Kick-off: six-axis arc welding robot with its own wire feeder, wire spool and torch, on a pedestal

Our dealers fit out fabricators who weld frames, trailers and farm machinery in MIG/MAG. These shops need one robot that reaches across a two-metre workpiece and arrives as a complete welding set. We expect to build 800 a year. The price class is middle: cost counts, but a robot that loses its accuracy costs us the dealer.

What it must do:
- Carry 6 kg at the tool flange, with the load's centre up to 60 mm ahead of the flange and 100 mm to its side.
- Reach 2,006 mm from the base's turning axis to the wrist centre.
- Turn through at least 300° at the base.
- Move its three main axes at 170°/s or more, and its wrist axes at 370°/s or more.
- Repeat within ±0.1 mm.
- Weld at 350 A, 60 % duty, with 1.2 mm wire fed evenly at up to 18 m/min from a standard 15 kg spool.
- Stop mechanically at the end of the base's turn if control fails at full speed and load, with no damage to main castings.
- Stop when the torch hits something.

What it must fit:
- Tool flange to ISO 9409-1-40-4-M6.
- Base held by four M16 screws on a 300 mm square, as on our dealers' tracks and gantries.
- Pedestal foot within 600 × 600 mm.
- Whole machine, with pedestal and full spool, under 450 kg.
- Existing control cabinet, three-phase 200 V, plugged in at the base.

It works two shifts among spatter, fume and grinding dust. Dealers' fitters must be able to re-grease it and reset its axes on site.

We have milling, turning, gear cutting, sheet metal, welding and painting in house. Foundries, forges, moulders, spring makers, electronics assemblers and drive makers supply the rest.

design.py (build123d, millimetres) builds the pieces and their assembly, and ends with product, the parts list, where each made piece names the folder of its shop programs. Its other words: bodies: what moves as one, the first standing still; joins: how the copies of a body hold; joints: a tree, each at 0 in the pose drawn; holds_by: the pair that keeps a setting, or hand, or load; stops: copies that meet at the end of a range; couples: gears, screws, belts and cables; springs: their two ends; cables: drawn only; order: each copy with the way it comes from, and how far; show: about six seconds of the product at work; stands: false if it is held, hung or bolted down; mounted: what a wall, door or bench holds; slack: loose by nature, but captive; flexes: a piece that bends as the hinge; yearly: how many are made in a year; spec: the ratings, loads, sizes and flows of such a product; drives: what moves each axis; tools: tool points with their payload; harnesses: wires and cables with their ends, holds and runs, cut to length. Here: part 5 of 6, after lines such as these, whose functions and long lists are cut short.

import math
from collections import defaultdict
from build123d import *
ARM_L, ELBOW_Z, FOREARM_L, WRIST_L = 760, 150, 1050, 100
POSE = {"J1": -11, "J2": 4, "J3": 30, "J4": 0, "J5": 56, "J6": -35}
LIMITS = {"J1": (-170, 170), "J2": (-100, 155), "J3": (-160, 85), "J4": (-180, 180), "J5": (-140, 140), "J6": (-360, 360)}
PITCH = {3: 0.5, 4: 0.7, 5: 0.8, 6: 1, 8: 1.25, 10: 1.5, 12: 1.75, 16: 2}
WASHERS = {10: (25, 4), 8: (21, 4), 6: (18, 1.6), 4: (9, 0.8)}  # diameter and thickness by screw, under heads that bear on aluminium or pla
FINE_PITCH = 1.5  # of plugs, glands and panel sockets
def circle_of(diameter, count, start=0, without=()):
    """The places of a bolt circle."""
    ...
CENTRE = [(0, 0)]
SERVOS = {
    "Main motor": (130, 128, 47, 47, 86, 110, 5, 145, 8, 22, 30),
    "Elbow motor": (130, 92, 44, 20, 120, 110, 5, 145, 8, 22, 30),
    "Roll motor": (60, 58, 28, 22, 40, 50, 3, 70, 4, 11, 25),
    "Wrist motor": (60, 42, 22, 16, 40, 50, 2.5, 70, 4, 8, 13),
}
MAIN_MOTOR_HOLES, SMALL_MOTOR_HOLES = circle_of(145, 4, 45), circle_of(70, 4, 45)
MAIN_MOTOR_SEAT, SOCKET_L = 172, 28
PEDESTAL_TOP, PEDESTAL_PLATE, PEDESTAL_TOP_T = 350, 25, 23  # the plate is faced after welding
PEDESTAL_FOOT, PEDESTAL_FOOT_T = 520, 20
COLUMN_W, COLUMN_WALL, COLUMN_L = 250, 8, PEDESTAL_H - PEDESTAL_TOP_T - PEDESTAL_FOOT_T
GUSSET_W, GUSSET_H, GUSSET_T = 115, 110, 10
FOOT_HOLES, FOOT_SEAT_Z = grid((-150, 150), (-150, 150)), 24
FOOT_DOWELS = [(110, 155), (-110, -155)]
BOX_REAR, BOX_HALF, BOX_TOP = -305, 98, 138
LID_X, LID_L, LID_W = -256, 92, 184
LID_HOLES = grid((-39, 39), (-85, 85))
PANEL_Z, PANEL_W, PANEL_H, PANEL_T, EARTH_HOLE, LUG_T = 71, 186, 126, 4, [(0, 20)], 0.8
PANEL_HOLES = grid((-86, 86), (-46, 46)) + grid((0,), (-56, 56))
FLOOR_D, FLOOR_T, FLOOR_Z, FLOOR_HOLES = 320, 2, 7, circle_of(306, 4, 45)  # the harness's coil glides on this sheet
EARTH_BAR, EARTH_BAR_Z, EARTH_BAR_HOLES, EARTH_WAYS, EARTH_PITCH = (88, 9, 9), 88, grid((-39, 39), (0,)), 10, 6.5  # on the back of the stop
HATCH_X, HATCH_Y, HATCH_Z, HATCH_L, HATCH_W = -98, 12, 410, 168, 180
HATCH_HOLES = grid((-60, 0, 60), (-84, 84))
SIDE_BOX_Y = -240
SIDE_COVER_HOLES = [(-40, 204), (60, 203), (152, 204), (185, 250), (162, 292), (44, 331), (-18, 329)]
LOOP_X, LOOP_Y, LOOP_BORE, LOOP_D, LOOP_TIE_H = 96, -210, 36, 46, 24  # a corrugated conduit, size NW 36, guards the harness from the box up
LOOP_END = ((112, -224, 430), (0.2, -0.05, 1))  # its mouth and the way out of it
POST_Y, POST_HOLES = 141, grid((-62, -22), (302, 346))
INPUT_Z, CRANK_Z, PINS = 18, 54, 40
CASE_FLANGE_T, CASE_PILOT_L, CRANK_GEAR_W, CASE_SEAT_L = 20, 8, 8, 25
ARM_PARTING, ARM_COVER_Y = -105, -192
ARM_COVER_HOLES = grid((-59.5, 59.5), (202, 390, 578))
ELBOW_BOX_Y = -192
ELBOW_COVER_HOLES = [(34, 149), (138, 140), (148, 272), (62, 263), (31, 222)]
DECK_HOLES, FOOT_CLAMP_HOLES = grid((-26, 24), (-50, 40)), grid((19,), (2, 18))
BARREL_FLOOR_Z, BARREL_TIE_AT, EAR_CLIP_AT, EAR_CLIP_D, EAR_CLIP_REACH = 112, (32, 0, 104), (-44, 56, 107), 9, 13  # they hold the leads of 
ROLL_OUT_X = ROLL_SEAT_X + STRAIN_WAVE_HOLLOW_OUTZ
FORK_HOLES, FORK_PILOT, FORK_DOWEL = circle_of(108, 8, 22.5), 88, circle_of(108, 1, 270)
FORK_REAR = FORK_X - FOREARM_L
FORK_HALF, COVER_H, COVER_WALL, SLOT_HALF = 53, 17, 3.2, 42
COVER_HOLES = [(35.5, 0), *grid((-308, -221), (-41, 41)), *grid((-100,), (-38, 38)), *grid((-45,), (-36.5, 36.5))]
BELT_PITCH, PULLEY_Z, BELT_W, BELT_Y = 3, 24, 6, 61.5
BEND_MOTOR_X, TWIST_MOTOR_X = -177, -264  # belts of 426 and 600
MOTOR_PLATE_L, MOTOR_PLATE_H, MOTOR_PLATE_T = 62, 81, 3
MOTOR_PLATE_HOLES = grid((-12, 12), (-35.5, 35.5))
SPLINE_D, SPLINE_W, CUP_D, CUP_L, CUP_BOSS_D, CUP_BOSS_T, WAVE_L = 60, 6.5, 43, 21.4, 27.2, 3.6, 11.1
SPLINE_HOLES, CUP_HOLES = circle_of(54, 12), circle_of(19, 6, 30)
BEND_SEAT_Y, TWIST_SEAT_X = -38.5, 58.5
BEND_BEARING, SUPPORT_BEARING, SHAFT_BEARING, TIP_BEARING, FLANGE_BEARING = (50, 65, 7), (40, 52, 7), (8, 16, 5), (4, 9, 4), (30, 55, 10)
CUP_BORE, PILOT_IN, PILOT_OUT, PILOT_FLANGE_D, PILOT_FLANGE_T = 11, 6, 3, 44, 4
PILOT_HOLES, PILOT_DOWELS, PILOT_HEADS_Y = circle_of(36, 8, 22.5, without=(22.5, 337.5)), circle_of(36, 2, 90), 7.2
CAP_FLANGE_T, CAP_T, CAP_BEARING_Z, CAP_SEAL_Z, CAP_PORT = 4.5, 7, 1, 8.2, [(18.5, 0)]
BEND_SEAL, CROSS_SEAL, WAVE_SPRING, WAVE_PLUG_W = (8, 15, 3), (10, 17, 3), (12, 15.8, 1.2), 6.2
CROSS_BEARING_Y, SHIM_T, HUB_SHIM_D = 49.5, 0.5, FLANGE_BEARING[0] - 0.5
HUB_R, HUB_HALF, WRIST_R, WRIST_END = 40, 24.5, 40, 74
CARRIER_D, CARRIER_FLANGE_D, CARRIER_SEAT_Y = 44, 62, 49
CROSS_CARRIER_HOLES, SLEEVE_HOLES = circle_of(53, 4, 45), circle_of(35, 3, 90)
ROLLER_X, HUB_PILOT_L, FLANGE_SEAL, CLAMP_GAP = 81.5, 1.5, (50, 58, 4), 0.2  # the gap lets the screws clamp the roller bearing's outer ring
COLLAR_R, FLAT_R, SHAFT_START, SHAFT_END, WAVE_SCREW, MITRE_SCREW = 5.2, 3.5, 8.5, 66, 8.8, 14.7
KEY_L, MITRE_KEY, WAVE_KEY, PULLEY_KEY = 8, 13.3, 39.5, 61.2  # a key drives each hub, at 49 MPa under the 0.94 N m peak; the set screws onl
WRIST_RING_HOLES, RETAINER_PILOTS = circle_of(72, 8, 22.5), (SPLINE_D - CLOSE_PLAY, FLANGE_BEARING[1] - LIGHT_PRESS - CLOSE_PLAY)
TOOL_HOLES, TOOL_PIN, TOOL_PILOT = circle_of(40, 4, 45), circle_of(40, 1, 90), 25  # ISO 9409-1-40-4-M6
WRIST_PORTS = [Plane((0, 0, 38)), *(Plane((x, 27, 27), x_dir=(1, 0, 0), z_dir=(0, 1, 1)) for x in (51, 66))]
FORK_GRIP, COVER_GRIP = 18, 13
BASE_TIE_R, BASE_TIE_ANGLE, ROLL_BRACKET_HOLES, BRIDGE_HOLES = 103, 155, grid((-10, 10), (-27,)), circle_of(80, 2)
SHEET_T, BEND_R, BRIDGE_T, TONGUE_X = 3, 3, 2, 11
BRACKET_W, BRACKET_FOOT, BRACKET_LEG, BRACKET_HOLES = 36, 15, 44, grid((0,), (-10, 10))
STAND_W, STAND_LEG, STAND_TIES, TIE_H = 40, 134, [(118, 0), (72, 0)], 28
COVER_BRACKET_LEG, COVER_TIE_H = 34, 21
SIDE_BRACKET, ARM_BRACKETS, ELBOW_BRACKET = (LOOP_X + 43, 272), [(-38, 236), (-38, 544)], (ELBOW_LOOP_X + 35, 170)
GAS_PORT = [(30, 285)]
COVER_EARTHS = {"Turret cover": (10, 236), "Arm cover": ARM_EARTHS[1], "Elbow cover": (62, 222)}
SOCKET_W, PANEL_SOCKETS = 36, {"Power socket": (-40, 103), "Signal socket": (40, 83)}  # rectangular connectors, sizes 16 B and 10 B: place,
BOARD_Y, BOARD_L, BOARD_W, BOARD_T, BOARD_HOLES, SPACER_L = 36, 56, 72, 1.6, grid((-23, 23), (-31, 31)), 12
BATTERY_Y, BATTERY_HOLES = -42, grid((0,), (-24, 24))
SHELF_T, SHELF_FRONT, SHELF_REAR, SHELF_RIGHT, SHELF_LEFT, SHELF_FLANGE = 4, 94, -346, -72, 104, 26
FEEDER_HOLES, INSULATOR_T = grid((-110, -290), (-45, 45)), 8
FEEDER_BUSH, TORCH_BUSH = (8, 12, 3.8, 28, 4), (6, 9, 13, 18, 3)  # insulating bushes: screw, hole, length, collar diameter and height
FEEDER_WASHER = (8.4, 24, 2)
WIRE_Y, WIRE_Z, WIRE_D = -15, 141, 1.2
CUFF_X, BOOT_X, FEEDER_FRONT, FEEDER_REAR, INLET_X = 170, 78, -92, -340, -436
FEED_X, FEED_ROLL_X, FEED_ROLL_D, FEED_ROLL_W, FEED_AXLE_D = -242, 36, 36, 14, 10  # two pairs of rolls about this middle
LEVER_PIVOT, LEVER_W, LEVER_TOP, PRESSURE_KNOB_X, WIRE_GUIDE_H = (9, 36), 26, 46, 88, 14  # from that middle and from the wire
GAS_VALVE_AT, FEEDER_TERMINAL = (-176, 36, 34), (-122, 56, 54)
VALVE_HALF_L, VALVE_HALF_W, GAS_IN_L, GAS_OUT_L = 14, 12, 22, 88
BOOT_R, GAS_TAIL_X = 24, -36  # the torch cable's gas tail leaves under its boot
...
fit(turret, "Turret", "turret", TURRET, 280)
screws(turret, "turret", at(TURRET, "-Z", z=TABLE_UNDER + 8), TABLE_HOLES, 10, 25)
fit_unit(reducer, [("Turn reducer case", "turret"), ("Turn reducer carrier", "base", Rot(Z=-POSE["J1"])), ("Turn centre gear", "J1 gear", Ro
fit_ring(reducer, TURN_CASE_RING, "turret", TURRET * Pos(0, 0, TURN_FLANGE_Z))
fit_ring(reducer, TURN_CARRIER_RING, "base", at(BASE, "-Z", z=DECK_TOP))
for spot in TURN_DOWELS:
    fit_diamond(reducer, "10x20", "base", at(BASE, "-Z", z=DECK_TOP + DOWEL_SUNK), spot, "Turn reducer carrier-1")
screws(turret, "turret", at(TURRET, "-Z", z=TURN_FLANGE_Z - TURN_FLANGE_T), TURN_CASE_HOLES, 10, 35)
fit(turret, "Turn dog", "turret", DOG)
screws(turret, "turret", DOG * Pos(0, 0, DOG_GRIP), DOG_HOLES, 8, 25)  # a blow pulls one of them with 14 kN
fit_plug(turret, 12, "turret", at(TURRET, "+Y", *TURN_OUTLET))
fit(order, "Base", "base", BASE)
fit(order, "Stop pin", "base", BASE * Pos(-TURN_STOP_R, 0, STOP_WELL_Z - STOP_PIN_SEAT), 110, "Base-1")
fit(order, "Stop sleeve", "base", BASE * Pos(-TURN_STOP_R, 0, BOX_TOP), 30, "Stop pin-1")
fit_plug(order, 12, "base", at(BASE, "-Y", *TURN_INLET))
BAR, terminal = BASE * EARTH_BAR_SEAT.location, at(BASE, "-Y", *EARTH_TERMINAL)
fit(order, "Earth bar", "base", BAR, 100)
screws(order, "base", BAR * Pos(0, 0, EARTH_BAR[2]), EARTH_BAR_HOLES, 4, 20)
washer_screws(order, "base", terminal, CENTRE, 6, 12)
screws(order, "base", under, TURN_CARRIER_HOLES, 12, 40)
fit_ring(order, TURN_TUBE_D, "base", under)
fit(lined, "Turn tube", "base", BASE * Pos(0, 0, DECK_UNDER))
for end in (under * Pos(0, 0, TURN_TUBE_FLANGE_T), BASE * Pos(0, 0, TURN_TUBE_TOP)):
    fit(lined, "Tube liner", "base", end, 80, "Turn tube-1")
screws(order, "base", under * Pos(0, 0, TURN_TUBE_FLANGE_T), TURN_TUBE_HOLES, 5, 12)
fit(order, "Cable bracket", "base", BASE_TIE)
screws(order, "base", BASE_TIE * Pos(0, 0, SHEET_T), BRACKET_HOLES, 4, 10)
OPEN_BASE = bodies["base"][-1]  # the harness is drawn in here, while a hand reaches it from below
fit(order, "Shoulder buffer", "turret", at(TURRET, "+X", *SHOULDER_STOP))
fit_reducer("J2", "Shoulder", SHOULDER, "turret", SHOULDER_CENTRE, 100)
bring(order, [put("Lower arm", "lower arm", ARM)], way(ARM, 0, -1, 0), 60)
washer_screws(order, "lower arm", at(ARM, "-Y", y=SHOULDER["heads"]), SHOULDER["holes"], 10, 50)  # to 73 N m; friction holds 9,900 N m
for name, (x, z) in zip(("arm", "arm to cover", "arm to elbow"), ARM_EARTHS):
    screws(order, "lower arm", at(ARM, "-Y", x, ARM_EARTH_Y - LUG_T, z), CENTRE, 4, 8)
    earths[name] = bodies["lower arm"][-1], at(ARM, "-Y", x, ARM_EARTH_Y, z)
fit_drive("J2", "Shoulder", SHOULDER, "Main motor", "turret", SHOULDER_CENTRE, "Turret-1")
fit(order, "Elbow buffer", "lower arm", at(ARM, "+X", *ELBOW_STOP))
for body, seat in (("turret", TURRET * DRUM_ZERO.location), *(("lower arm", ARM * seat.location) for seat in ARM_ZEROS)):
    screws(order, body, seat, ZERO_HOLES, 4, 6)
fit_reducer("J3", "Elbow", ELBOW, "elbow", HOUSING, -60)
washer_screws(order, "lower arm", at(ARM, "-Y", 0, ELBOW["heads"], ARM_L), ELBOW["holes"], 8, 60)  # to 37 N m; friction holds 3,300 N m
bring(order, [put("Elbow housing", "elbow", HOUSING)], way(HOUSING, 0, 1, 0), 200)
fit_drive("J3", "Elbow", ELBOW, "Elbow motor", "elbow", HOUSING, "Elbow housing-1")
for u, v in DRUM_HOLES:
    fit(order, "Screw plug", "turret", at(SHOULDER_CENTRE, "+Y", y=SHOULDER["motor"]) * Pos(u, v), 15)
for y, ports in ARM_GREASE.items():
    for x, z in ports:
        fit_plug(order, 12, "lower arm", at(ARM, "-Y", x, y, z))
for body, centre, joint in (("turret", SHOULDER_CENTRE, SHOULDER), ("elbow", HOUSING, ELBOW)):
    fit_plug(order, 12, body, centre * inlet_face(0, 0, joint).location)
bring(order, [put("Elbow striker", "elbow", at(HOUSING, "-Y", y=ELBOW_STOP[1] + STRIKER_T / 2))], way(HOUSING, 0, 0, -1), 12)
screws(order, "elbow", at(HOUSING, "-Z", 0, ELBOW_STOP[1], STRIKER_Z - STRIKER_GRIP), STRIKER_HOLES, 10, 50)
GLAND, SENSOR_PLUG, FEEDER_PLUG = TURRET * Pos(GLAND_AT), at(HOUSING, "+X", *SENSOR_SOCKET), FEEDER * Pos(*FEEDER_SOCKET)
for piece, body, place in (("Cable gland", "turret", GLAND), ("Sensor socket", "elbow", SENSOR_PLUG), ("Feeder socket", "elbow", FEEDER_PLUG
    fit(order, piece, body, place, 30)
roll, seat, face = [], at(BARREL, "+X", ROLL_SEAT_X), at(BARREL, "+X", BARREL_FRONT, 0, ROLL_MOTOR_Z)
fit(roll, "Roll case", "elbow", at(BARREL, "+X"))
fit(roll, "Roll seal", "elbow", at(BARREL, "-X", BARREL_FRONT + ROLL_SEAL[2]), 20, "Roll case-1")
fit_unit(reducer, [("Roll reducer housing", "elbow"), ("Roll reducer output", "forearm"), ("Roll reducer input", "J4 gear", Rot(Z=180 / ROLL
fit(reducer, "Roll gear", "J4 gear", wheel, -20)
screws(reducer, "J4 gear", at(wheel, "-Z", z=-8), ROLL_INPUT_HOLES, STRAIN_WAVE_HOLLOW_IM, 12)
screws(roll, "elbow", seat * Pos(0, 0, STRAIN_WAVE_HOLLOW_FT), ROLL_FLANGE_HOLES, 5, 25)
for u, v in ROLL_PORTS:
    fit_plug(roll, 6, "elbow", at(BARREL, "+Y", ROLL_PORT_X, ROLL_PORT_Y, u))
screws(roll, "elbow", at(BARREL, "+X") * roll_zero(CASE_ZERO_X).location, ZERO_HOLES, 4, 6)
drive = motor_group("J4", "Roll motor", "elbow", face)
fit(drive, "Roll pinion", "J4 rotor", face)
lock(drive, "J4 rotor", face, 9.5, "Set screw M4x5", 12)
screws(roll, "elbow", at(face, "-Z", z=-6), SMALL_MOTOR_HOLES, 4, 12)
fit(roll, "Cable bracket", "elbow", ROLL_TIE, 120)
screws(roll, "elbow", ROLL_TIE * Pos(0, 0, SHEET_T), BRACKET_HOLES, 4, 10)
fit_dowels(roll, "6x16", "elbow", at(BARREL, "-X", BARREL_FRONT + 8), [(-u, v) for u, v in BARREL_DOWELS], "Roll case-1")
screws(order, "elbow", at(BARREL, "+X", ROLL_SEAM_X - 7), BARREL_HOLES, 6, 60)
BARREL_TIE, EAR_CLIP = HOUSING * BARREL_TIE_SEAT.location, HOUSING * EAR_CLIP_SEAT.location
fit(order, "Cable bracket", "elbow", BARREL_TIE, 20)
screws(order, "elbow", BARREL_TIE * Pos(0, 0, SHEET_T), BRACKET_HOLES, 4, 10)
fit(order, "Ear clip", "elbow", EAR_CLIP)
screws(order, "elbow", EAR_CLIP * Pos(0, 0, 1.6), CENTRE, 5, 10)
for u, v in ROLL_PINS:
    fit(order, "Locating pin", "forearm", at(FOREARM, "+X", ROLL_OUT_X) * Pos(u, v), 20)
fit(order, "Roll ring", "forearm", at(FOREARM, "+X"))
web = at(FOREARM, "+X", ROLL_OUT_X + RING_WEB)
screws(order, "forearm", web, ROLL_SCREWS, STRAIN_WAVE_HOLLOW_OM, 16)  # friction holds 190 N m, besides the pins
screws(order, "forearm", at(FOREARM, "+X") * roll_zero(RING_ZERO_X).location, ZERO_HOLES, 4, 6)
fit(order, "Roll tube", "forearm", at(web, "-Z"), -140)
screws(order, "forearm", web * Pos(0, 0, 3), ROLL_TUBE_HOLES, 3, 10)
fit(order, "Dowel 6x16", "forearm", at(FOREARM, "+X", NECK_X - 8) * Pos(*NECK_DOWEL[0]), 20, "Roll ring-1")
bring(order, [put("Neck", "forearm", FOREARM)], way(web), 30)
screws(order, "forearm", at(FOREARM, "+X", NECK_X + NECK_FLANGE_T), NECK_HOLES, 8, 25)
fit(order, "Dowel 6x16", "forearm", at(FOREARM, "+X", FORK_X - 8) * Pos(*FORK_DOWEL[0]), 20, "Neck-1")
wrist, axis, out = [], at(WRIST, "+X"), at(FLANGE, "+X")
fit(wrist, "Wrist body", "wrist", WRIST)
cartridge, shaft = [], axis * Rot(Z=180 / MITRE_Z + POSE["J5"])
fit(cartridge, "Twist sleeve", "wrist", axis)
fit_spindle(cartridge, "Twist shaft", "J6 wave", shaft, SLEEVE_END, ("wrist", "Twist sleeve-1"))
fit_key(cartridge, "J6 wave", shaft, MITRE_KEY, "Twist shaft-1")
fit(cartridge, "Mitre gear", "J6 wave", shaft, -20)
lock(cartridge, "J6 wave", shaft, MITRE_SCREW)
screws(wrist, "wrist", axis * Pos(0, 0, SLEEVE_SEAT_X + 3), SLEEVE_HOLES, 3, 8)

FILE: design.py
fit(wrist, "Twist wave generator", "J6 wave", at(shaft, "-Z", z=TWIST_SEAT_X), -40)
fit(wrist, "Shaft washer", "J6 wave", shaft * Pos(0, 0, TWIST_SEAT_X), 30)
screws(wrist, "J6 wave", shaft * Pos(0, 0, TWIST_SEAT_X + 1), CENTRE, 4, 8)
fit(wrist, "Twist circular spline", "wrist", at(axis, "-Z", z=TWIST_SEAT_X), -40)
screws(wrist, "wrist", axis * Pos(0, 0, TWIST_SEAT_X), SPLINE_HOLES, 3, 12)
output = []
fit(output, "Bearing ring", "wrist", axis)
fit_bearing(output, "Flange bearing", axis * Pos(0, 0, ROLLER_X), -25, ("flange", "Tool flange-1"), ("wrist", "Bearing ring-1"))
fit(output, "Flange seal", "wrist", axis * Pos(0, 0, WRIST_L - 3 - FLANGE_SEAL[2]), 15, "Bearing ring-1")
flange = []
fit(flange, "Tool flange", "flange", out)
fit(flange, "Dowel 6x10", "flange", out * Pos(*TOOL_PIN[0], WRIST_L - 5), 20, "Tool flange-1")
fit_group(output, "pinned flange", flange, way(out), 25)
fit(output, "Hub shim", "flange", out * Pos(0, 0, ROLLER_X + HUB_PILOT_L), -25)
fit(output, "Output hub", "flange", out, -25)
fit(output, "Twist flexspline", "flange", at(out, "-Z", z=TWIST_SEAT_X), 25)
screws(output, "flange", at(out, "-Z", z=TWIST_SEAT_X + CUP_L - CUP_BOSS_T), CUP_HOLES, 5, 12)  # to 7.5 N m; friction holds 75 N m
fit(wrist, "Bearing retainer", "wrist", axis, 20)
fit_group(wrist, "twist output", output, way(axis), 50)
screws(wrist, "wrist", axis * Pos(0, 0, WRIST_END + 10), WRIST_RING_HOLES, 4, 20)  # crosswise, to 2 N m
right, left = at(FORK, "-Y"), at(FORK, "+Y")
for port in WRIST_PORTS:
    fit_plug(wrist, 6, "wrist", WRIST * port.location)
pilot = at(WRIST, "-Y", y=BEND_SEAT_Y + CUP_L)
for spot in PILOT_DOWELS:
    fit_diamond(wrist, "4x10", "wrist", pilot * Pos(0, 0, -10), spot, "Wrist body-1")
fit(wrist, "Cup pilot", "wrist", pilot, 30, "Wrist body-1")
washer_screws(wrist, "wrist", at(WRIST, "+Y", y=PILOT_HEADS_Y), PILOT_HOLES, 4, 25)  # to 3.5 N m; friction holds 81 N m, besides the dowels
fit_bearing(wrist, "Tip bearing", pilot * Pos(0, 0, PILOT_OUT - TIP_BEARING[2]), 30, ("J5 wave", "Bend shaft-1"), ("wrist", "Cup pilot-1"))
fit_bearing(wrist, "Support bearing", left * Pos(0, 0, HUB_HALF - SUPPORT_BEARING[2]), 20, ("forearm", None), ("wrist", "Wrist body-1"))

# J5: the wrist goes between the cheeks and sideways into its bearing
fork, cup, spline = [], at(WRIST, "-Y", y=BEND_SEAT_Y), right * Pos(0, 0, -BEND_SEAT_Y)
fit(fork, "Fork", "forearm", FORK)
sideways = [move(FORK, 0, 8, 0), move(FORK, 160, 0, 0)]
fit_bearing(fork, "Bend bearing", right * Pos(0, 0, HUB_HALF + 1), -8, ("wrist", "Wrist body-1"), ("forearm", None))
joins.append(["Bend bearing outer-1", "Fork-1", "glue"])  # retaining compound leaves the thin ring round
fork[-1] = {"put": fork[-1]["put"], "path": sideways}
fork += [{"group": "wrist", "steps": wrist}, {"put": ["@wrist"], "path": sideways}]
fit(fork, "Bend flexspline", "wrist", cup)
screws(fork, "wrist", cup * Pos(0, 0, CUP_BOSS_T - CUP_L), CUP_HOLES, 5, 10)  # to 9 N m, in steel; friction holds 90 N m
fit(fork, "Bend circular spline", "forearm", spline)
bend = []
fit(bend, "Bend shaft", "J5 wave", right)
plug, cap = at(spline, "-Z", z=WAVE_PLUG_W), spline * Pos(0, 0, SPLINE_W)
fit_key(bend, "J5 wave", right, WAVE_KEY, "Bend shaft-1")
fit(bend, "Bend wave generator", "J5 wave", plug, 50)
lock(bend, "J5 wave", plug, WAVE_SCREW)
fit_bearing(bend, "Shaft bearing", cap * Pos(0, 0, CAP_BEARING_Z), 25, ("J5 wave", "Bend shaft-1"), ("forearm", None))
fit_group(fork, "bend input", bend, way(right), 60)
fit(fork, "Wave spring", "forearm", cap * Pos(0, 0, CAP_BEARING_Z + SHAFT_BEARING[2]), 25)
fit(fork, "Bend cap", "forearm", cap, 30)
screws(fork, "forearm", cap * Pos(0, 0, CAP_FLANGE_T), SPLINE_HOLES, 3, 16)
fit(fork, "Bend seal", "forearm", cap * Pos(0, 0, CAP_SEAL_Z), 20, "Bend cap-1")
fit_plug(fork, 6, "forearm", cap * Pos(*CAP_PORT[0], CAP_T))
cartridge, shaft = [], left
fit(cartridge, "Cross carrier", "forearm", left)
fit_spindle(cartridge, "Cross shaft", "J6 cross shaft", shaft, CROSS_BEARING_Y, ("forearm", "Cross carrier-1"))
fit_key(cartridge, "J6 cross shaft", shaft, MITRE_KEY, "Cross shaft-1")
fit(cartridge, "Mitre gear", "J6 cross shaft", shaft, -20)
lock(cartridge, "J6 cross shaft", shaft, MITRE_SCREW)
fit(cartridge, "Cross seal", "forearm", left * Pos(0, 0, CROSS_BEARING_Y), 25, "Cross carrier-1")
fit(fork, "Carrier shim", "forearm", left * Pos(0, 0, CARRIER_SEAT_Y - SHIM_T), 20)
fit_group(fork, "cross cartridge", cartridge, way(left), 60)
screws(fork, "forearm", left * Pos(0, 0, FORK_HALF), CROSS_CARRIER_HOLES, 4, 12)
for name, belt, side, x, driven, shaft in (("J5", "Bend belt", right, BEND_MOTOR_X, "J5 wave", "Bend shaft-1"), ("J6", "Twist belt", left, TWIST_MOTOR_X, "J6 cross shaft", "Cross shaft-1")):
    face = side * Pos(x, 0, FORK_HALF)
    fit_key(fork, driven, side, PULLEY_KEY, shaft)
    fit(fork, "Pulley", driven, side * Pos(0, 0, BELT_Y), 20)
    lock(fork, driven, side, BELT_Y)
    drive = motor_group(name, "Wrist motor", "forearm", face)
    fit(drive, "Motor plate", "forearm", face, 20)
    screws(drive, "forearm", face * Pos(0, 0, MOTOR_PLATE_T), SMALL_MOTOR_HOLES, 4, 8)
    fit(drive, "Pulley", f"{name} rotor", side * Pos(x, 0, BELT_Y), 20)
    lock(drive, f"{name} rotor", side * Pos(x, 0, 0), BELT_Y)
    fit_group(fork, f"{name} motor", drive, way(side), 100)
    screws(fork, "forearm", face * Pos(0, 0, MOTOR_PLATE_T), MOTOR_PLATE_HOLES, 4, 10)
    fork.append({"put": [put(belt, "forearm", side * Pos(x, 0, BELT_Y))], "in_place": "wound"})
BRIDGE = at(FORK, "-X", FORK_REAR - 4)
fit(fork, "Cable bridge", "forearm", BRIDGE * Rot(Z=90))
screws(fork, "forearm", BRIDGE * Pos(0, 0, BRIDGE_T), BRIDGE_HOLES, 3, 8)
fit_group(order, "fork", fork, way(web), 40)
screws(order, "forearm", at(FORK, "+X", FORK_REAR + FORK_GRIP), FORK_HOLES, 6, 30, aside=outward)

# Connectors, battery and covers
panel, face = [], at(BASE, "-X", BOX_REAR, 0, PANEL_Z)
fit(panel, "Connector plate", "base", face)
SOCKETS = [face * Pos(u, 0, PANEL_T) for u, span in PANEL_SOCKETS.values()]
for (piece, (u, span)), place in zip(PANEL_SOCKETS.items(), SOCKETS):
    fit(panel, piece, "base", place, 30)
    screws(panel, "base", place * Pos(0, 0, 4), socket_holes(span), 4, 8)
earths["plate"] = fit_earth_stud(panel, "base", face * Pos(*EARTH_HOLE[0], PANEL_T), PANEL_T)
fit_group(order, "panel", panel, way(face), 40)

screws(order, "base", face * Pos(0, 0, PANEL_T), PANEL_HOLES, 4, 10)
fit(order, "Base floor", "base", at(BASE, "-Z", z=FLOOR_Z))
screws(order, "base", at(BASE, "-Z", z=FLOOR_Z - FLOOR_T), FLOOR_HOLES, 4, 10)
lid, face = [], BASE * Pos(LID_X, 0, BOX_TOP)
BOARD, BATTERY = at(face, "-Z", 0, BOARD_Y, -SPACER_L), at(face, "-Z", y=BATTERY_Y)
fit(lid, "Battery lid", "base", face)
bring(lid, [put("Spacer", "base", BOARD * Pos(u, v, -SPACER_L)) for u, v in BOARD_HOLES], [0, 0, -1], 20)
screws(lid, "base", face * Pos(0, BOARD_Y, SHEET_T), BOARD_HOLES, 3, 8)
fit(lid, "Battery board", "base", BOARD)
screws(lid, "base", BOARD * Pos(0, 0, BOARD_T), BOARD_HOLES, 3, 6)
fit(lid, "Battery pack", "base", BATTERY)
screws(lid, "base", face * Pos(0, BATTERY_Y, SHEET_T), BATTERY_HOLES, 3, 8)
fit_group(order, "battery lid", lid, [0, 0, 1], 60)
screws(order, "base", face * Pos(0, 0, SHEET_T), LID_HOLES, 4, 10)
face = TURRET * Pos(HATCH_X, HATCH_Y, HATCH_Z)
fit(order, "Turret lid", "turret", face)
screws(order, "turret", face * Pos(0, 0, SHEET_T), HATCH_HOLES, 4, 10)
for piece, body, face, rim, brackets in (("Turret cover", "turret", at(TURRET, "-Y", y=SIDE_BOX_Y), SIDE_COVER_HOLES, [(*SIDE_BRACKET, 180)]),
                                         ("Arm cover", "lower arm", at(ARM, "-Y", y=ARM_COVER_Y), ARM_COVER_HOLES, [(u, v, 0) for u, v in ARM_BRACKETS]),
                                         ("Elbow cover", "elbow", at(HOUSING, "-Y", y=ELBOW_BOX_Y), ELBOW_COVER_HOLES, [(*ELBOW_BRACKET, 180)])):
    cover = []
    fit(cover, piece, body, face)
    for u, v, turn in brackets:
        fit(cover, "Cover bracket", body, at(face, "-Z", u, v) * Rot(Z=turn))
        screws(cover, body, face * Pos(u, v, SHEET_T), BRACKET_HOLES, 3, 6)
    earths[piece.lower()] = fit_earth_stud(cover, body, face * Pos(*COVER_EARTHS[piece], SHEET_T), SHEET_T)
    if body == "turret":
        fit(cover, "Blanking plug", body, face * Pos(*GAS_PORT[0], SHEET_T), 20)
        fit(cover, "Lock nut", body, at(face, "-Z", *GAS_PORT[0]), 20)
    fit_group(order, piece.lower(), cover, way(face), 60)
    screws(order, body, face * Pos(0, 0, SHEET_T), rim, 5, 10)
for side in (right, left):
    fit(order, "Fork cover", "forearm", side * Pos(0, 0, FORK_HALF), 30)
    screws(order, "forearm", side * Pos(0, 0, FORK_HALF + COVER_GRIP), COVER_HOLES, 4, 20)

# Pedestal, MAG welded; the wired arm is set on its dowels
pedestal = []
fit(pedestal, "Pedestal foot", "base", Location())
fit(pedestal, "Pedestal column", "base", Pos(0, 0, PEDESTAL_FOOT_T))
for angle in (0, 90, 180, 270):
    gusset = fit(pedestal, "Gusset", "base", at(Rot(Z=angle), "-Y", COLUMN_W / 2, GUSSET_T / 2, PEDESTAL_FOOT_T), 300)
    joins += [[gusset, "Pedestal column-1", "weld"], [gusset, "Pedestal foot-1", "weld"]]
fit(pedestal, "Pedestal top", "base", BASE * Pos(0, 0, -PEDESTAL_TOP_T))
joins += [["Pedestal column-1", "Pedestal foot-1", "weld"], ["Pedestal column-1", "Pedestal top-1", "weld"]]
fit_dowels(pedestal, "10x20", "base", BASE * Pos(0, 0, -10), FOOT_DOWELS, "Pedestal top-1")
fit_group(order, "pedestal", pedestal, [0, 0, -1], 40)
screws(order, "base", BASE * Pos(0, 0, FOOT_SEAT_Z), FOOT_HOLES, 16, 45, aside=lambda u, v: (u, v))

# Feeder and hanger
fit(order, "Feeder shelf", "elbow", FEEDER * Plane((0, 0, SHELF_T), x_dir=(0, 1, 0), z_dir=(0, 0, -1)).location, -60)
screws(order, "elbow", FEEDER * Pos(0, 0, SHELF_T), DECK_HOLES, 8, 16)
fit(order, "Hanger foot", "elbow", FEEDER)
screws(order, "elbow", FEEDER * Pos(0, 0, SHELF_T + FOOT_CLAMP_T), FOOT_CLAMP_HOLES, 8, 30)
fit(order, "Hanger rod", "elbow", FEEDER * ROD.location)
for along in ROD_SCREWS:
    fit(order, "Set screw M8x8", "elbow", at(FEEDER * ROD.location, "+Y", 0, ROD_D / 2 + 8, along), 10)
HANGER = FEEDER * ROD.offset(ROD_L).location
HANGER_PIN = HANGER * hanger_pin()
HANGER_LINK = at(HANGER_PIN * Pos(0, 0, LINK_HEAD_D / 2 + 0.25) * Rot(X=-90) * Rot(Y=LINK_LEAN - HANGER_DROOP - 90), "-Z")
HANGER_RING = at(HANGER_LINK, "-Z", z=HANGER_LINK_L) * Rot(Z=RING_TURN)
fit(order, "Hanger arm", "hanger arm", HANGER, 40)
for back in HANGER_SCREWS:
    fit(order, "Set screw M4x5", "elbow", at(HANGER, "-Y", 0, -HANGER_FLAT_R - 5, -back), 10)  # to 2 N m
link = []
fit(link, "Link barrel", "hanger link", HANGER_LINK)
fit(link, "Link plunger", "hanger ring", HANGER_LINK)
fit(link, "Link spring", "hanger link", HANGER_LINK * Pos(0, 0, LINK_ROOF + PLUNGER_HEAD_T), 80)
fit(link, "Link bush", "hanger link", HANGER_LINK, 60, "Link barrel-1")
fit(link, "Hanger ring", "hanger ring", HANGER_RING, -15)
fit_group(order, "hanger link", link, way(HANGER_PIN), 30)
fit(order, "Push cap", "hanger arm", HANGER_PIN * Pos(0, 0, LINK_HEAD_D + 0.5), 10, "Hanger arm-1")
fit(order, "Feeder insulator", "elbow", FEEDER * Pos(0, 0, SHELF_T))
feeder = [(f"Feeder {part}", "elbow") for part in ("frame", "motor", "gear cap", "outlet", "straightener", "valve", "valve coil", "terminal box", "boot", "cuff", "inlet boot")]
for half in (FEED, FEED * Rot(Z=180)):
    feeder += [("Feeder lever", "elbow", half), ("Feeder knob", "elbow", half * Pos(PRESSURE_KNOB_X, 0, 0))]
    feeder += [("Feeder roll", "elbow", half * Pos(FEED_ROLL_X, 0, z)) for z in (-FEED_ROLL_Z, FEED_ROLL_Z)]
fit_unit(order, feeder, FEEDER, 100)
for u, v in FEEDER_HOLES:
    for piece, z in (("Feeder bush", 0), ("Feeder washer", -FEEDER_BUSH[4])):
        order.append({"put": [put(piece, "elbow", at(FEEDER, "-Z", u, v, z))], "path": [move(FEEDER, 0, 0, -6), move(FEEDER, -300, 0, 0)]})
screws(order, "elbow", at(FEEDER, "-Z", z=-FEEDER_BUSH[4] - FEEDER_WASHER[2]), FEEDER_HOLES, 8, 30, aside=lambda u, v: (-300, 0))  # to 8 N m
SHELF_CLIP = at(FEEDER, "-Z", *SHELF_GUIDE[0])
bring(order, [put("Lead clip", "elbow", SHELF_CLIP)], way(FEEDER, -1, 0, 0), 60)
screws(order, "elbow", FEEDER * Pos(0, 0, SHELF_T), SHELF_GUIDE, 8, 16, aside=lambda u, v: (-100, 0))

# Spool
face = at(TURRET, "+Y", y=POST_Y)
axle, GUIDE = face * Pos(SPOOL_X, -SPOOL_Z, POST_T), at(TURRET, "+X", OUTRIGGER_X + OUTRIGGER_T + GUIDE_ROD_D / 2, *GUIDE_AT)
SPOOL = at(TURRET, "+Y", SPOOL_X, SPOOL_Y, SPOOL_Z)
fit(order, "Spool post", "turret", face)
screws(order, "turret", face * Pos(0, 0, POST_T), [(u, -v) for u, v in POST_HOLES], 10, 20)
outrigger = []
OUTRIGGER, (start, _, lean, inlet) = face * Pos(0, 0, -OUTRIGGER_T) * Rot(Z=180), outrigger_blank()
INLET = at(OUTRIGGER * fold(OUTRIGGER_T, Pos(start, 0), OUTRIGGER_R, 90) * fold(OUTRIGGER_T, lean, OUTRIGGER_R, TIP_LEAN) * inlet, "-Z")
fit(outrigger, "Outrigger", "turret", OUTRIGGER)
joins.append([fit(outrigger, "Hose guide", "turret", GUIDE, 30), "Outrigger-1", "weld"])
fit(outrigger, "Wire inlet", "turret", INLET, 40)
fit(outrigger, "Lock nut", "turret", at(INLET, "-Z", z=-OUTRIGGER_T), 30)
fit_group(order, "outrigger", outrigger, [0, 0, 1], 300)
screws(order, "turret", at(TURRET, "-Y", y=POST_Y - OUTRIGGER_T), OUTRIGGER_HOLES, 6, 12)
fit(order, "Spool axle", "turret", axle)
screws(order, "turret", at(axle, "-Z", z=-POST_T), CENTRE, 12, 25)
fit(order, "Spool hood", "turret", axle * Pos(0, 0, AXLE_ROOT_L), 140)
hood = axle * Pos(0, 0, AXLE_ROOT_L + HOOD_T)
washers(order, "Shaft washer", "turret", hood, HOOD_HOLES)
screws(order, "turret", hood * Pos(0, 0, 1), HOOD_HOLES, 4, 10)
fit_unit(order, [("Spool brake", "turret"), ("Spool hub", "spool")], SPOOL, 140)
screws(order, "turret", SPOOL * Pos(0, 0, SPOOL_W + 8), CENTRE, 8, 25)
fit_unit(order, [("Spool", "spool"), ("Wire coil", "spool")], SPOOL, 130)
fit(order, "Spool knob", "spool", SPOOL * Pos(0, 0, SPOOL_W))

# Torch: no screw or pin bridges its insulator
fit(order, "Torch insulator", "flange", out * Pos(0, 0, WRIST_L), 30)
fit(order, "Dowel 6x10", "flange", out * Pos(*INSULATOR_PIN[0], WRIST_L + ISOLATOR_T - 5), 20, "Torch insulator-1")
bring(order, [put("Torch bracket", "flange", TOOL)], way(out), 30)
face = out * Pos(0, 0, WRIST_L + ISOLATOR_T + TORCH_FOOT_T)
bring(order, [put("Torch bush", "flange", face * Pos(u, v)) for u, v in TOOL_HOLES], way(out), 18)
washer_screws(order, "flange", face * Pos(0, 0, TORCH_BUSH[4]), TOOL_HOLES, 6, 30)  # to 3 N m only: 2.5 kN each, 13 MPa on the collars
bring(order, [put(piece, "flange", TOOL) for piece in ("Shock sensor", "Sensor bellows", "Torch neck", "Gas nozzle", "Torch boot")], way(FLANGE), 40)
screws(order, "flange", at(TOOL, "-Z", z=SENSOR_SEAT_Z - 15), SENSOR_HOLES, 6, 25)
fit(order, "Hanger cap", "hanger ring", HANGER_RING, -30)
screws(order, "hanger ring", at(HANGER_RING, "-Z", z=-RING_CAP_EAR), RING_HOLES, 3, 8)


# Materials, finishes and bought units
# The links of A356 are heat treated to T6 before they are machined
S235, S355, C45, ALLOY, IRON = "mild steel S235", "structural steel S355", "steel C45", "alloy steel 42CrMo4", "cast iron"
A356, BAR_ALU, SHEET_ALU = "aluminium A356", "aluminium 6061-T6", "aluminium 5052-H32"
CREAM, BLUE, MOTOR_BLACK, STEEL, GREY = "#ebe8d6 paint", "#1550c0 paint", "#191c22 paint", "bright steel", "grey steel"
MAIN_MOTOR = "AC servo motor 200 V 1800 W, 130 flange, short shaft with oil seal, 8.6 N m, 4200 rpm at most, with 24 V brake and absolute encoder"
ELBOW_MOTOR = "AC servo motor 200 V 1000 W, 130 flange, short shaft with oil seal, 4.8 N m, 4200 rpm at most, with 24 V brake and absolute encoder"
ROLL_MOTOR = "AC servo motor 200 V 200 W, 60 flange, IP67 with shaft oil seal and round sockets, 0.64 N m, 6000 rpm at most, with 24 V brake and absolute encoder"
WRIST_MOTOR = "flat AC servo motor 200 V 100 W, 60 flange, keyed shaft, 0.32 N m, 6000 rpm at most, with 24 V brake and absolute encoder"
TURN_REDUCER = "hollow cycloidal reducer 100 with main bearings, seal and centre gear, 36.75 to 1, 980 N m"
SHOULDER_REDUCER = "cycloidal reducer 125 with main bearings and seal, 40 pins, 1225 N m"
ELBOW_REDUCER = "cycloidal reducer 60 with main bearings and seal, 40 pins, 600 N m"
ROLL_REDUCER = "strain wave reducer, hollow unit 32, 50 to 1, 76 N m, bore 36"
BEND_REDUCER = "strain wave reducer, cup component set 17, 80 to 1, 22 N m"
TWIST_REDUCER = "strain wave reducer, cup component set 17, 50 to 1, 16 N m"
WIRE_FEEDER = "four-roll MIG feeder unit for robots, 22 m/min, with encoder motor"
TORCH = "air-cooled robot MIG torch 350 A with shock sensor"
WIRE_SPOOL = "spool of welding wire 1.2 mm, 15 kg"
SPOOL_HUB = "braked spool hub for a 52 mm bore, axle 20, with drive pin"
CABLE_RING = "two-screw split guide ring 32 mm, polyamide, with M5 stud"


def made(folder, material, finish, **more):
    return {"folder": folder, "material": material, "finish": finish, **more}


def unit(name, finish, grams, material="alloy steel", **more):
    return {"bought": name, "material": material, "finish": finish, "grams": grams, **more}


def tapped(holes_at, size, mouth, end, plane=Plane.XY, male=False, fine=False):
    return [{"male": male, "d": size, "pitch": FINE_PITCH if fine else PITCH[size], "from": point(plane.location, u, v, mouth), "to": point(plane.location, u, v, end)} for u, v in holes_at]


def stem(size, length):
    return tapped(CENTRE, size, 0, -length, male=True, fine=True)


def washer_screw_unit(size, length):
    diameter, thickness, density = *WASHERS[size], 0.00785
    return unit(f"socket head cap screw M{size} x {length}, class 12.9, with captive hardened washer, {diameter} across and {thickness} thick", "blackened steel",
                round(washer_screw(size, length).volume * density, 1), threads=tapped(CENTRE, size, 0, thickness - length, male=True))


def case_threads(joint):
    face = joint["carrier"] - joint["arm"]
    return tapped(joint["holes"], joint["case_m"], face, face - CASE_FLANGE_T)


def hinge(name, on, frame, moves=None):
    """A joint about the frame's z."""
    limits = {"range": [limit - POSE[name] for limit in LIMITS[name]]} if name in LIMITS else {}
    return {"name": name, "type": "hinge", "on": on, "moves": moves or name, "at": point(frame), "axis": way(frame), **limits}


def servo_drive(axis, rated, peak, speed, **more):
    motor, face, number = motors[axis]
    return {"joint": axis, "by": [f"{motor} stator-{number}", f"{motor} rotor-{number}"], "rated": rated, "peak": peak, "speed": speed, "brake": True, **more}


def couple(follows, drive, ratio, follower, driver, **more):
    return {"follows": follows, "drive": drive, "ratio": ratio, "between": [follower, driver], **more}


def cycloidal_couples(axis, name):
    return [couple(f"{axis} crank 1", axis, -PINS, f"{name} crank-1", f"{name} reducer case-1", unit=True),
            couple(f"{axis} rotor", f"{axis} crank 1", -CRANK_Z / INPUT_Z, f"{name} input gear-1", f"{name} crank-1"),
            couple(f"{axis} crank 2", f"{axis} rotor", -INPUT_Z / CRANK_Z, f"{name} crank-2", f"{name} input gear-1")]


# Wiring where it runs inside. All supplies and drivers are in the controller's cabinet, which plugs into the two sockets of the base.
#   Motors: three phases of 200 V from the six-axis amplifier, by the power socket. J1 and J2 11 A (33 A peak) and J3 6 A (18) have its 40 A contacts;
#     J4 1.5 A (5), J5 and J6 0.9 A (3) have 10 A contacts.
#   Brakes: 24 V from the brake supply, an output each, by the power socket; 0.8 A on J1 to J3, 0.3 A on J4 to J6. They close without current.
#   Encoders: 5 V, 0.15 A and a serial pair each, from the amplifier, by the signal socket; 3.6 V, 0.05 mA each from the battery board.
#     The three pairs share a screened cable, whose drain runs from the encoder's case to a pin of its own.
#   Earth: 6 mm2 from the power socket's first-make contact to the bar on the base casting. From there a core goes to each motor's frame, which earths the casting
#     that it is bolted to, and one each to the connector plate, the turret's cover and the lower arm; the arm's and the elbow's covers are wired to the lower arm.
#     Each lug has a screw of its own, on bare metal. Fuses and breakers are in the cabinet.
#   Stop buttons: on the cabinet and the pendant; they drop the amplifier's contactors and the brake supply.
#   Shock sensor: its closed contact, 24 V 20 mA, goes by the elbow's front socket and the signal socket into the same stop circuit.
#   Feeder: 24 V, 4 A for its motor, 0.3 A for the gas valve and 5 V for its encoder, from the welding source, by the signal socket and the elbow's top socket.
#   Welding current: 350 A, with the gas, from the welding source by the outer lead.
#   Shielding gas: from that lead's tail to the feeder's valve, and from the valve by the torch cable's tail to the torch.
MOTOR_LEADS = {"Main motor": ("AWG14", 11, 0.8, "M23 6", "M12 8"), "Elbow motor": ("AWG18", 6, 0.8, "M23 6", "M12 8"),
               "Roll motor": ("AWG22", 1.5, 0.3, "M12 power 6", "M8 8"), "Wrist motor": ("AWG24", 0.9, 0.3, "Micro-Fit 2x3", "JST PH 7")}
ENCODER_CORES = [("5V", "brown", 0.15), ("0V", "white", 0.15), ("DATA_A", "green", 0.02), ("DATA_B", "yellow", 0.02), ("SCREEN", "black", 0), ("BAT", "pink", 0.001), ("BAT_0V", "grey", 0.001)]
SHOCK_CORES = [("SHOCK", "brown", 0.02), ("SHOCK_RETURN", "blue", 0.02)]
WELD_CORES = 3
FEEDER_CORES = [("FEED_PLUS", "red", 4), ("FEED_MINUS", "black", 4), ("GAS", "orange", 0.3), ("GAS_0V", "violet", 0.3),
                ("FEED_5V", "brown", 0.05), ("FEED_0V", "white", 0.05), ("FEED_A", "green", 0.01), ("FEED_B", "yellow", 0.01), ("FEED_SCREEN", "grey", 0)]
GAS_HOSE, GAS_VALVE = {"kind": "PU hose 6x4", "d": 6}, FEEDER * Pos(GAS_VALVE_AT)
TIE_FACE = BRACKET_FOOT + BEND_R + SHEET_T


def tie(piece, number, bundle, height=COVER_TIE_H, offset=0, along=(0, 1, 0), inside=False):
    place = places[piece][number - 1]
    return {"tie": f"{piece}-{number}", "at": point(place, TIE_FACE - SHEET_T - bundle / 2 if inside else TIE_FACE + bundle / 2, offset, height), "along": way(place, *along)}


def breakout(frame, place, along):
    return {"at": point(frame, *place), "along": way(frame, *along)}


def lead(frame, *spots):
    return [point(frame, *spot) for spot in spots]


def sleeved(*via, cover="sleeve"):
    """A run in closed, spatter-proof sleeving."""
    return {"via": list(via), "cover": cover}


def cores(listed, first=1, second=1, prefix=""):
    return [[prefix + net, str(first + k), str(second + k), colour, load] for k, (net, colour, load) in enumerate(listed)]


def lead_end(copy, by, frame, place, out, **more):
    return {"on": copy, "by": by, "at": point(frame, *place), "out": way(frame, *out), **more}


def earth_end(name, out):
    screw, face = earths[name]
    return lead_end(screw, "ring M4", face, (0, 0, 0), out, row=way(face))


def open_end(place, out):
    return {"by": "open", "body": "turret", "at": point(TURRET, *place), "out": way(TURRET, *out)}


def inline(by, z, side, **more):
    """One half of a plug pair in the elbow's box, where the wrist's harness parts from the arm's."""
    return {"by": by, "body": "elbow", "at": point(HOUSING, 112, -98, z), "out": way(HOUSING, 0, side, 0), "row": way(HOUSING, 1, 0, 0), **more}

arm_ends = {"power": lead_end("Connector plate-1", "heavy-duty 38", SOCKETS[0], (0, 0, -12), (0, 0, -1), drawn="Power socket-1", amps=40, mm2=6),
            "signal": lead_end("Connector plate-1", "heavy-duty 42", SOCKETS[1], (0, 0, -12), (0, 0, -1), drawn="Signal socket-1"),
            "bar": lead_end("Earth bar-1", "screw", BAR, (0, -EARTH_BAR[1] / 2, EARTH_BAR[2] / 2), (0, -1, 0), row=way(BAR, 1, 0, 0), pitch=EARTH_PITCH, mm2=10),
            "plate earth": earth_end("plate", (0, 1, 0)), "turret cover earth": earth_end("turret cover", (1, 0, 0)), "arm earth": earth_end("arm", (0, -1, 0.3)),
            "upper arm earth": earth_end("arm to elbow", (0, 1, 0.3)), "elbow cover earth": earth_end("elbow cover", (1, 0, 0)),
            "backup": {"board": "Battery board-1", "ref": "J3"},
            "jackets": {"by": "strip", **breakout(BASE, (-222, -24, 32), (1, 0.36, 0))},
            "sensor": lead_end("Elbow housing-1", "M12 4", SENSOR_PLUG, (0, 0, -12), (0, 0, -1), drawn="Sensor socket-1", after="Neck-1"),
            "feeder": lead_end("Elbow housing-1", "M17 9", FEEDER_PLUG, (0, 0, -12), (0, 0, -1), drawn="Feeder socket-1", after="Neck-1"),
            "wrist power": inline("Micro-Fit 2x6", 184, -1, mates="Wrist.wrist power", after="Neck-1"),
            "wrist signal": inline("Micro-Fit 2x7", 164, -1, mates="Wrist.wrist signal", after="Neck-1")}
wrist_ends = {"wrist power": inline("Micro-Fit 2x6", 184, 1, mates="Arm.wrist power"), "wrist signal": inline("Micro-Fit 2x7", 164, 1, mates="Arm.wrist signal")}
EARTH_WIRE = "AWG14 flex green-yellow"
arm_wires = [["PE", "power.PE", "bar.1", "6 mm2 flex green-yellow", 0], ["PE", "upper arm earth.1", "elbow cover earth.1", EARTH_WIRE, 0]]
arm_wires += [["PE", f"bar.{8 + k}", f"{end} earth.1", EARTH_WIRE, 0] for k, end in enumerate(("plate", "turret cover", "arm"))]
arm_wires += [[net, f"signal.{a}", f"sensor.{b}", f"AWG24 flex {colour}", load] for net, a, b, colour, load in cores(SHOCK_CORES, 31)]
arm_wires += [[net, f"signal.{a}", f"feeder.{b}", f"AWG20 flex {colour}", load] for net, a, b, colour, load in cores(FEEDER_CORES[:4], 33)]
arm_cables = [{"kind": "5x0.14 screened robot cable", "d": 4.6, "from": "signal", "to": "feeder", "cores": cores(FEEDER_CORES[4:], 37, 5)}]
wrist_wires, wrist_cables, encoder_cable = [], [], {"kind": "7x0.14 screened robot cable", "d": 5.2}
for k, (name, (motor, face, number)) in enumerate(motors.items()):
    (gauge, amps, brake_amps, *plugs), in_wrist = MOTOR_LEADS[motor], motor == "Wrist motor"
    side, parts = 1 if name in ("J2", "J3") else -1, {"Main motor": ("stator", "brake"), "Elbow motor": ("stator",) * 2}.get(motor, ("encoder",) * 2)
    for end, part, plug, (x, y, z) in zip(("motor", "encoder"), parts, plugs, sockets_of(motor)):
        place, out, row = ((0, 0.8 * y, 0.5 - sum(SERVOS[motor][1:4])), (0, 0, -1), (1, 0, 0)) if name == "J4" else ((side * SOCKET_L / 2, y, z), (side, 0, 0), (0, 0, 1))
        later = {"after": "Neck-1", "fitted_in_place": name == "J2"} if name in ("J2", "J3", "J4") else {}  # the shoulder's plugs go on outside the gland
        (wrist_ends if in_wrist else arm_ends)[f"{name} {end}"] = lead_end(f"{motor} {part}-{number}", plug, face, place, out, row=way(face, *row), keyed="by the branch's length", **later)
    brake = "AWG24" if in_wrist else "AWG22"
    leads = [("U", gauge, "red", amps), ("V", gauge, "white", amps), ("W", gauge, "black", amps), ("PE", gauge, "green-yellow", 0),
             ("BRAKE", brake, "yellow", brake_amps), ("BRAKE_0V", brake, "blue", brake_amps)]
    sources = [*(f"power.{3 * k + phase}" for phase in (1, 2, 3)), f"bar.{2 + k}", f"power.{22 + 2 * k}", f"power.{23 + 2 * k}"]
    for pin, ((net, size, colour, load), source) in enumerate(zip(leads, sources), 1):
        stations = [source, *[f"wrist power.{6 * (k - 4) + pin}"] * in_wrist, f"{name} motor.{pin}"]
        for wires, a, b in zip((arm_wires, wrist_wires), stations, stations[1:]):
            wires.append([net if net == "PE" else f"{name}_{net}", a, b, f"{size} flex {colour}", load])
    arm_wires += [[net, f"signal.{a}", f"jackets.{b}", f"AWG26 flex {colour}", load] for net, a, b, colour, load in cores(ENCODER_CORES[:5], 5 * k + 1, 7 * k + 1, f"{name}_")]
    arm_wires += [[f"{name}_BAT", f"backup.{2 * k + 1}", f"jackets.{7 * k + 6}", "AWG26 flex pink", 0.001], [f"GND>{name}_BAT_0V", f"backup.{2 * k + 2}", f"jackets.{7 * k + 7}", "AWG26 flex grey", 0.001]]
    first = 7 * (k - 4) + 1 if in_wrist else 1
    arm_cables.append({**encoder_cable, "from": "jackets", "to": "wrist signal" if in_wrist else f"{name} encoder", "cores": cores(ENCODER_CORES, 7 * k + 1, first, f"{name}_")})
    wrist_cables += [{**encoder_cable, "from": "wrist signal", "to": f"{name} encoder", "cores": cores(ENCODER_CORES, first, 1, f"{name}_")}] * in_wrist

# Across J1 one bundle lies in a flat coil on the base's floor and then rises on the axis. The coil winds and unwinds,
# so all 900 mm share the turn: 190 degrees a metre at most, where the encoder cables bear 350
TURN_COIL = [(*circle_of(2 * radius, 1, angle)[0], z) for radius, angle, z in
             ((116, 112, 22), (122, 65, 20), (122, 15, 20), (124, -35, 20), (118, -76, 20), (93, -94, 20), (59, -110, 22), (23, -130, 37), (6, 118, 68), (9, 70, 110), (5, 20, 190))]

harnesses = [
    {"name": "Arm", "after": OPEN_BASE, "ends": arm_ends, "wires": arm_wires, "cables": arm_cables,
     "holds": {"box": breakout(BASE, (-178, -8, 31), (1, 0.36, 0)), "base": tie("Cable bracket", 1, 27, TIE_H, inside=True),
               "riser": tie("Cable stand", 1, 27, *STAND_TIES[0], (0, 0, 1)), "right": tie("Cable stand", 2, 21, *STAND_TIES[1], (0, 0.6, -1), inside=True),
               "gland": {"by": "Cable gland-1", "after": "Neck-1", **breakout(GLAND, (0, 0, 6), (0, 0, 1))},
               "turret": tie("Cover bracket", 1, LOOP_D, LOOP_TIE_H), "guard": breakout(TURRET, *LOOP_END),
               "arm foot": tie("Cover bracket", 2, 20), "arm head": tie("Cover bracket", 3, 20), "elbow": tie("Cover bracket", 4, 20),
               "rear": tie("Cable bracket", 3, 14, TIE_H),
               "ear": {"by": "Ear clip-1", "after": "Neck-1", **breakout(EAR_CLIP, (EAR_CLIP_REACH, 0, EAR_CLIP_D / 2 + 3), (0, 1, 0))}},
     "runs": [["power", 145, "box"], ["signal", 95, "jackets"], ["plate earth", 165, *lead(BASE, (-290, 0, 45)), "box"], ["backup", 130, *lead(BASE, (-262, 4, 60)), "jackets"],
              ["jackets", 47, "box"], ["bar", 95, "box"], ["box", 101, "base"],
              sleeved("base", 900, *lead(BASE, *TURN_COIL), "riser"),
              ["riser", 130, "J1 motor"], ["riser", 135, "J1 encoder"], sleeved("riser", 140, "gland"), sleeved("riser", 190, *lead(TURRET, (54, -6, 350)), "right"),
              sleeved("gland", 120, "J2 motor"), sleeved("gland", 170, *lead(TURRET, (78, 150, 442)), "J2 encoder"),
              sleeved("right", 225, *lead(TURRET, (92, -110, 230), (96, -185, 228)), "turret"),
              ["turret", 130, "turret cover earth"], ["arm foot", 75, "arm earth"], ["upper arm earth", 75, "arm head"], ["elbow", 70, "elbow cover earth"],
              sleeved("turret", 161, "guard", cover=f"conduit {LOOP_BORE}"), sleeved("guard", 370, *lead(ARM, (-30, -200, 20)), "arm foot"), sleeved("arm foot", 320, "arm head"),
              sleeved("arm head", 445, *lead(HOUSING, (10, -164, 0)), "elbow"),
              ["elbow", 110, "wrist power"], ["elbow", 130, "wrist signal"], ["elbow", 145, "sensor"], ["elbow", 140, "feeder"],
              sleeved("elbow", 224, *lead(HOUSING, (80, -120, 205), (86, -55, 172)), "rear"),
              sleeved("rear", 150, *lead(HOUSING, (-26, -14, 182)), "J4 motor"), sleeved("rear", 87, *lead(HOUSING, (5, -14, 161)), "J4 encoder"),
              sleeved("rear", 125, "ear"), sleeved("ear", 95, "J3 motor"), sleeved("ear", 145, "J3 encoder")]},
    {"name": "Cover strap", "after": "Neck-1", "ends": {"arm": earth_end("arm to cover", (0, 1, 0.3)), "cover": earth_end("arm cover", (0, -1, 0))},
     "runs": [["arm", 110, "cover"]], "wires": [["PE", "arm.1", "cover.1", EARTH_WIRE, 0]]},
    {"name": "Wrist", "after": "Neck-1", "ends": wrist_ends, "wires": wrist_wires, "cables": wrist_cables,
     "holds": {"window": breakout(HOUSING, (104, -44, 158), (-0.1, 1, -0.2)), "roll": tie("Cable bracket", 2, 13, TIE_H, along=(0, 0, 1)),
               "fork": {"tie": "Cable bridge-1", "at": point(BRIDGE, 0, TONGUE_X + 2 * BRIDGE_T + 8, 10), "along": way(BRIDGE)}},
     "runs": [["wrist power", 60, "window"], ["wrist signal", 48, "window"], sleeved("window", 64, "roll"),
              sleeved("roll", 496, *lead(BARREL, (ROLL_OUT_X, 0, 0)), "fork", cover="braid"),
              sleeved("fork", 270, *lead(FORK, (-340, 12, 24), (-290, 16, 38), (-236, 19, 38)), "J5 motor", cover="braid"),
              ["fork", 280, *lead(FORK, (-340, 12, -22), (-290, 16, -38), (-236, 19, -36)), "J5 encoder"],
              ["fork", 178, "J6 motor"], ["fork", 186, "J6 encoder"]]},
    {"name": "Battery lead", "after": "Battery pack-1",
     "ends": {"pack": lead_end("Battery pack-1", "lead", BATTERY, (-10, -25, 7), (0, 0, 1), row=way(BATTERY, 1, 0, 0)), "board": {"board": "Battery board-1", "ref": "J1"}},
     "runs": [["pack", 125, *lead(BATTERY, (-10, -34, 42)), "board"]],
     "wires": [["CELL1", "pack.1", "board.1", "AWG24 red", 0.001], ["GND", "pack.2", "board.2", "AWG24 black", 0.001]]},
    # The torch cable is a hose pack: the current's cores, the gas hose, the wire's liner and the shock sensor's pair lie loose in one sleeve, so that they shift as the wrist twists it.
    # Its slack lies in a bow on each side of the hanger's ring, through which it slides. The cores carry 350 A at 60 % duty, which heats them as 270 A does
    {"name": "Torch cable",
     "ends": {"feeder": lead_end("Feeder cuff-1", "lead", FEEDER, (CUFF_X, WIRE_Y, WIRE_Z), (1, 0, 0), pitch=0.1),
              "torch": lead_end("Torch boot-1", "lead", TOOL, (TORCH_BOOT_X, 0, TORCH_OFFSET), (-1, 0, 0), pitch=0.1)},
     "runs": [sleeved("feeder", 1650, *lead(HOUSING, (450, 140, 520), (730, 180, 530)), point(HANGER_RING, -20), point(HANGER_RING, 20),
                      *lead(HOUSING, (720, -190, 460), (870, -250, 230), (960, -210, 110)), "torch")],
     "wires": [["WELD", f"feeder.{pin}", f"torch.{pin}", "25 mm2 PTFE flex black", 270 / WELD_CORES] for pin in range(1, WELD_CORES + 1)]
     + [[net, f"feeder.{a}", f"torch.{b}", f"AWG24 flex {colour}", load] for net, a, b, colour, load in cores(SHOCK_CORES, WELD_CORES + 1, WELD_CORES + 1)],
     "cables": [{"kind": kind, "d": d, "from": "feeder", "to": "torch"} for kind, d in (("PU hose 4x2.5", 4), ("wire liner hose", 4.5))]},
    # The welding lead goes on to the source on the floor; it ends here beside the turret, with the arm's slack in one loop
    {"name": "Welding lead",  # ready-made: current and gas in one jacket, which the gas hose leaves behind the feeder
     "ends": {"feeder": lead_end("Feeder frame-1", "screw", FEEDER, (FEEDER_REAR, 7, 103), (-1, 0, 0)), "source": open_end((-640, 760, 520), (0.3, -1, -0.5)),
              "tail": {"by": "strip", "body": "elbow", **breakout(FEEDER, (-390, 9, 96), (-1, 0.1, -0.35))},
              "valve": lead_end("Feeder valve-1", "fitting", GAS_VALVE, (0, VALVE_HALF_W + GAS_IN_L, 0), (0, 1, 0))},
     "holds": {"shelf": {"by": "Lead clip-1", **breakout(SHELF_CLIP, (0, 0, LEAD_CLIP_H), (1, 0, 0))}},
     "runs": [["feeder", 49, "tail"], ["tail", 250, *lead(FEEDER, (-440, 28, 30)), "shelf"], sleeved("tail", 300, *lead(FEEDER, (-320, 60, 60), (-220, 105, 40)), "valve"),
              ["shelf", 2780, *lead(TURRET, (122, 20, 1220), (163, 20, 1042), (146, 25, 917), (13, 40, 829), (-113, 70, 676), (-242, 70, 650), (-304, 140, 655), (-298, 225, 676)),
               point(GUIDE, -4, -12), *lead(TURRET, (-440, 370, 610), (-510, 450, 260), (-580, 580, 240)), "source"]],
     "cables": [{"kind": "welding supply robot cable 350 A", "d": WELDING_LEAD_D, "from": "source", "to": "feeder"}, {**GAS_HOSE, "from": "tail", "to": "valve"}]},
    {"name": "Gas tail",
     "ends": {"boot": lead_end("Feeder boot-1", "lead", FEEDER, (GAS_TAIL_X, WIRE_Y, WIRE_Z - BOOT_R), (0, 0, -1)),
              "valve": lead_end("Feeder valve-1", "fitting", GAS_VALVE, (VALVE_HALF_L + GAS_OUT_L, 0, 0), (1, 0, 0))},
     "runs": [sleeved("boot", 125, "valve")],
     "cables": [{**GAS_HOSE, "from": "boot", "to": "valve"}]},
    {"name": "Sensor lead",
     "ends": {"cuff": lead_end("Feeder cuff-1", "lead", FEEDER, (BOOT_X + 36, WIRE_Y, WIRE_Z - 18), (0, 0, -1)), "arm": lead_end("Sensor socket-1", "M12 4", SENSOR_PLUG, (0, 0, 12), (0, 0, 1))},
     "runs": [["cuff", 240, "arm"]],
     "cables": [{"kind": "2x0.5 cable", "d": 6, "from": "cuff", "to": "arm", "cores": cores(SHOCK_CORES)}]},
    {"name": "Feeder lead",
     "ends": {"arm": lead_end("Feeder socket-1", "M17 9", FEEDER_PLUG, (0, 0, 12), (0, 0, 1)), "feeder": lead_end("Feeder terminal box-1", "M17 9", FEEDER, FEEDER_TERMINAL, (0, 1, 0))},
     "holds": {"rod": {"tie": "Hanger rod-1", **breakout(FEEDER * ROD.location, (-ROD_D / 2 - 5, 0, ROD_GRIP + 20), (0, 1, -0.6))}},
     "runs": [["arm", 235, "rod"], ["rod", 665, *lead(HOUSING, (110, 90, 290), (-8, 135, 200), (-90, 140, 150), (-105, 150, 210), (-60, 165, 275)), "feeder"]],
     "cables": [{"kind": "9x0.5 screened cable", "d": 8.5, "from": "arm", "to": "feeder", "cores": cores(FEEDER_CORES)}]},
]
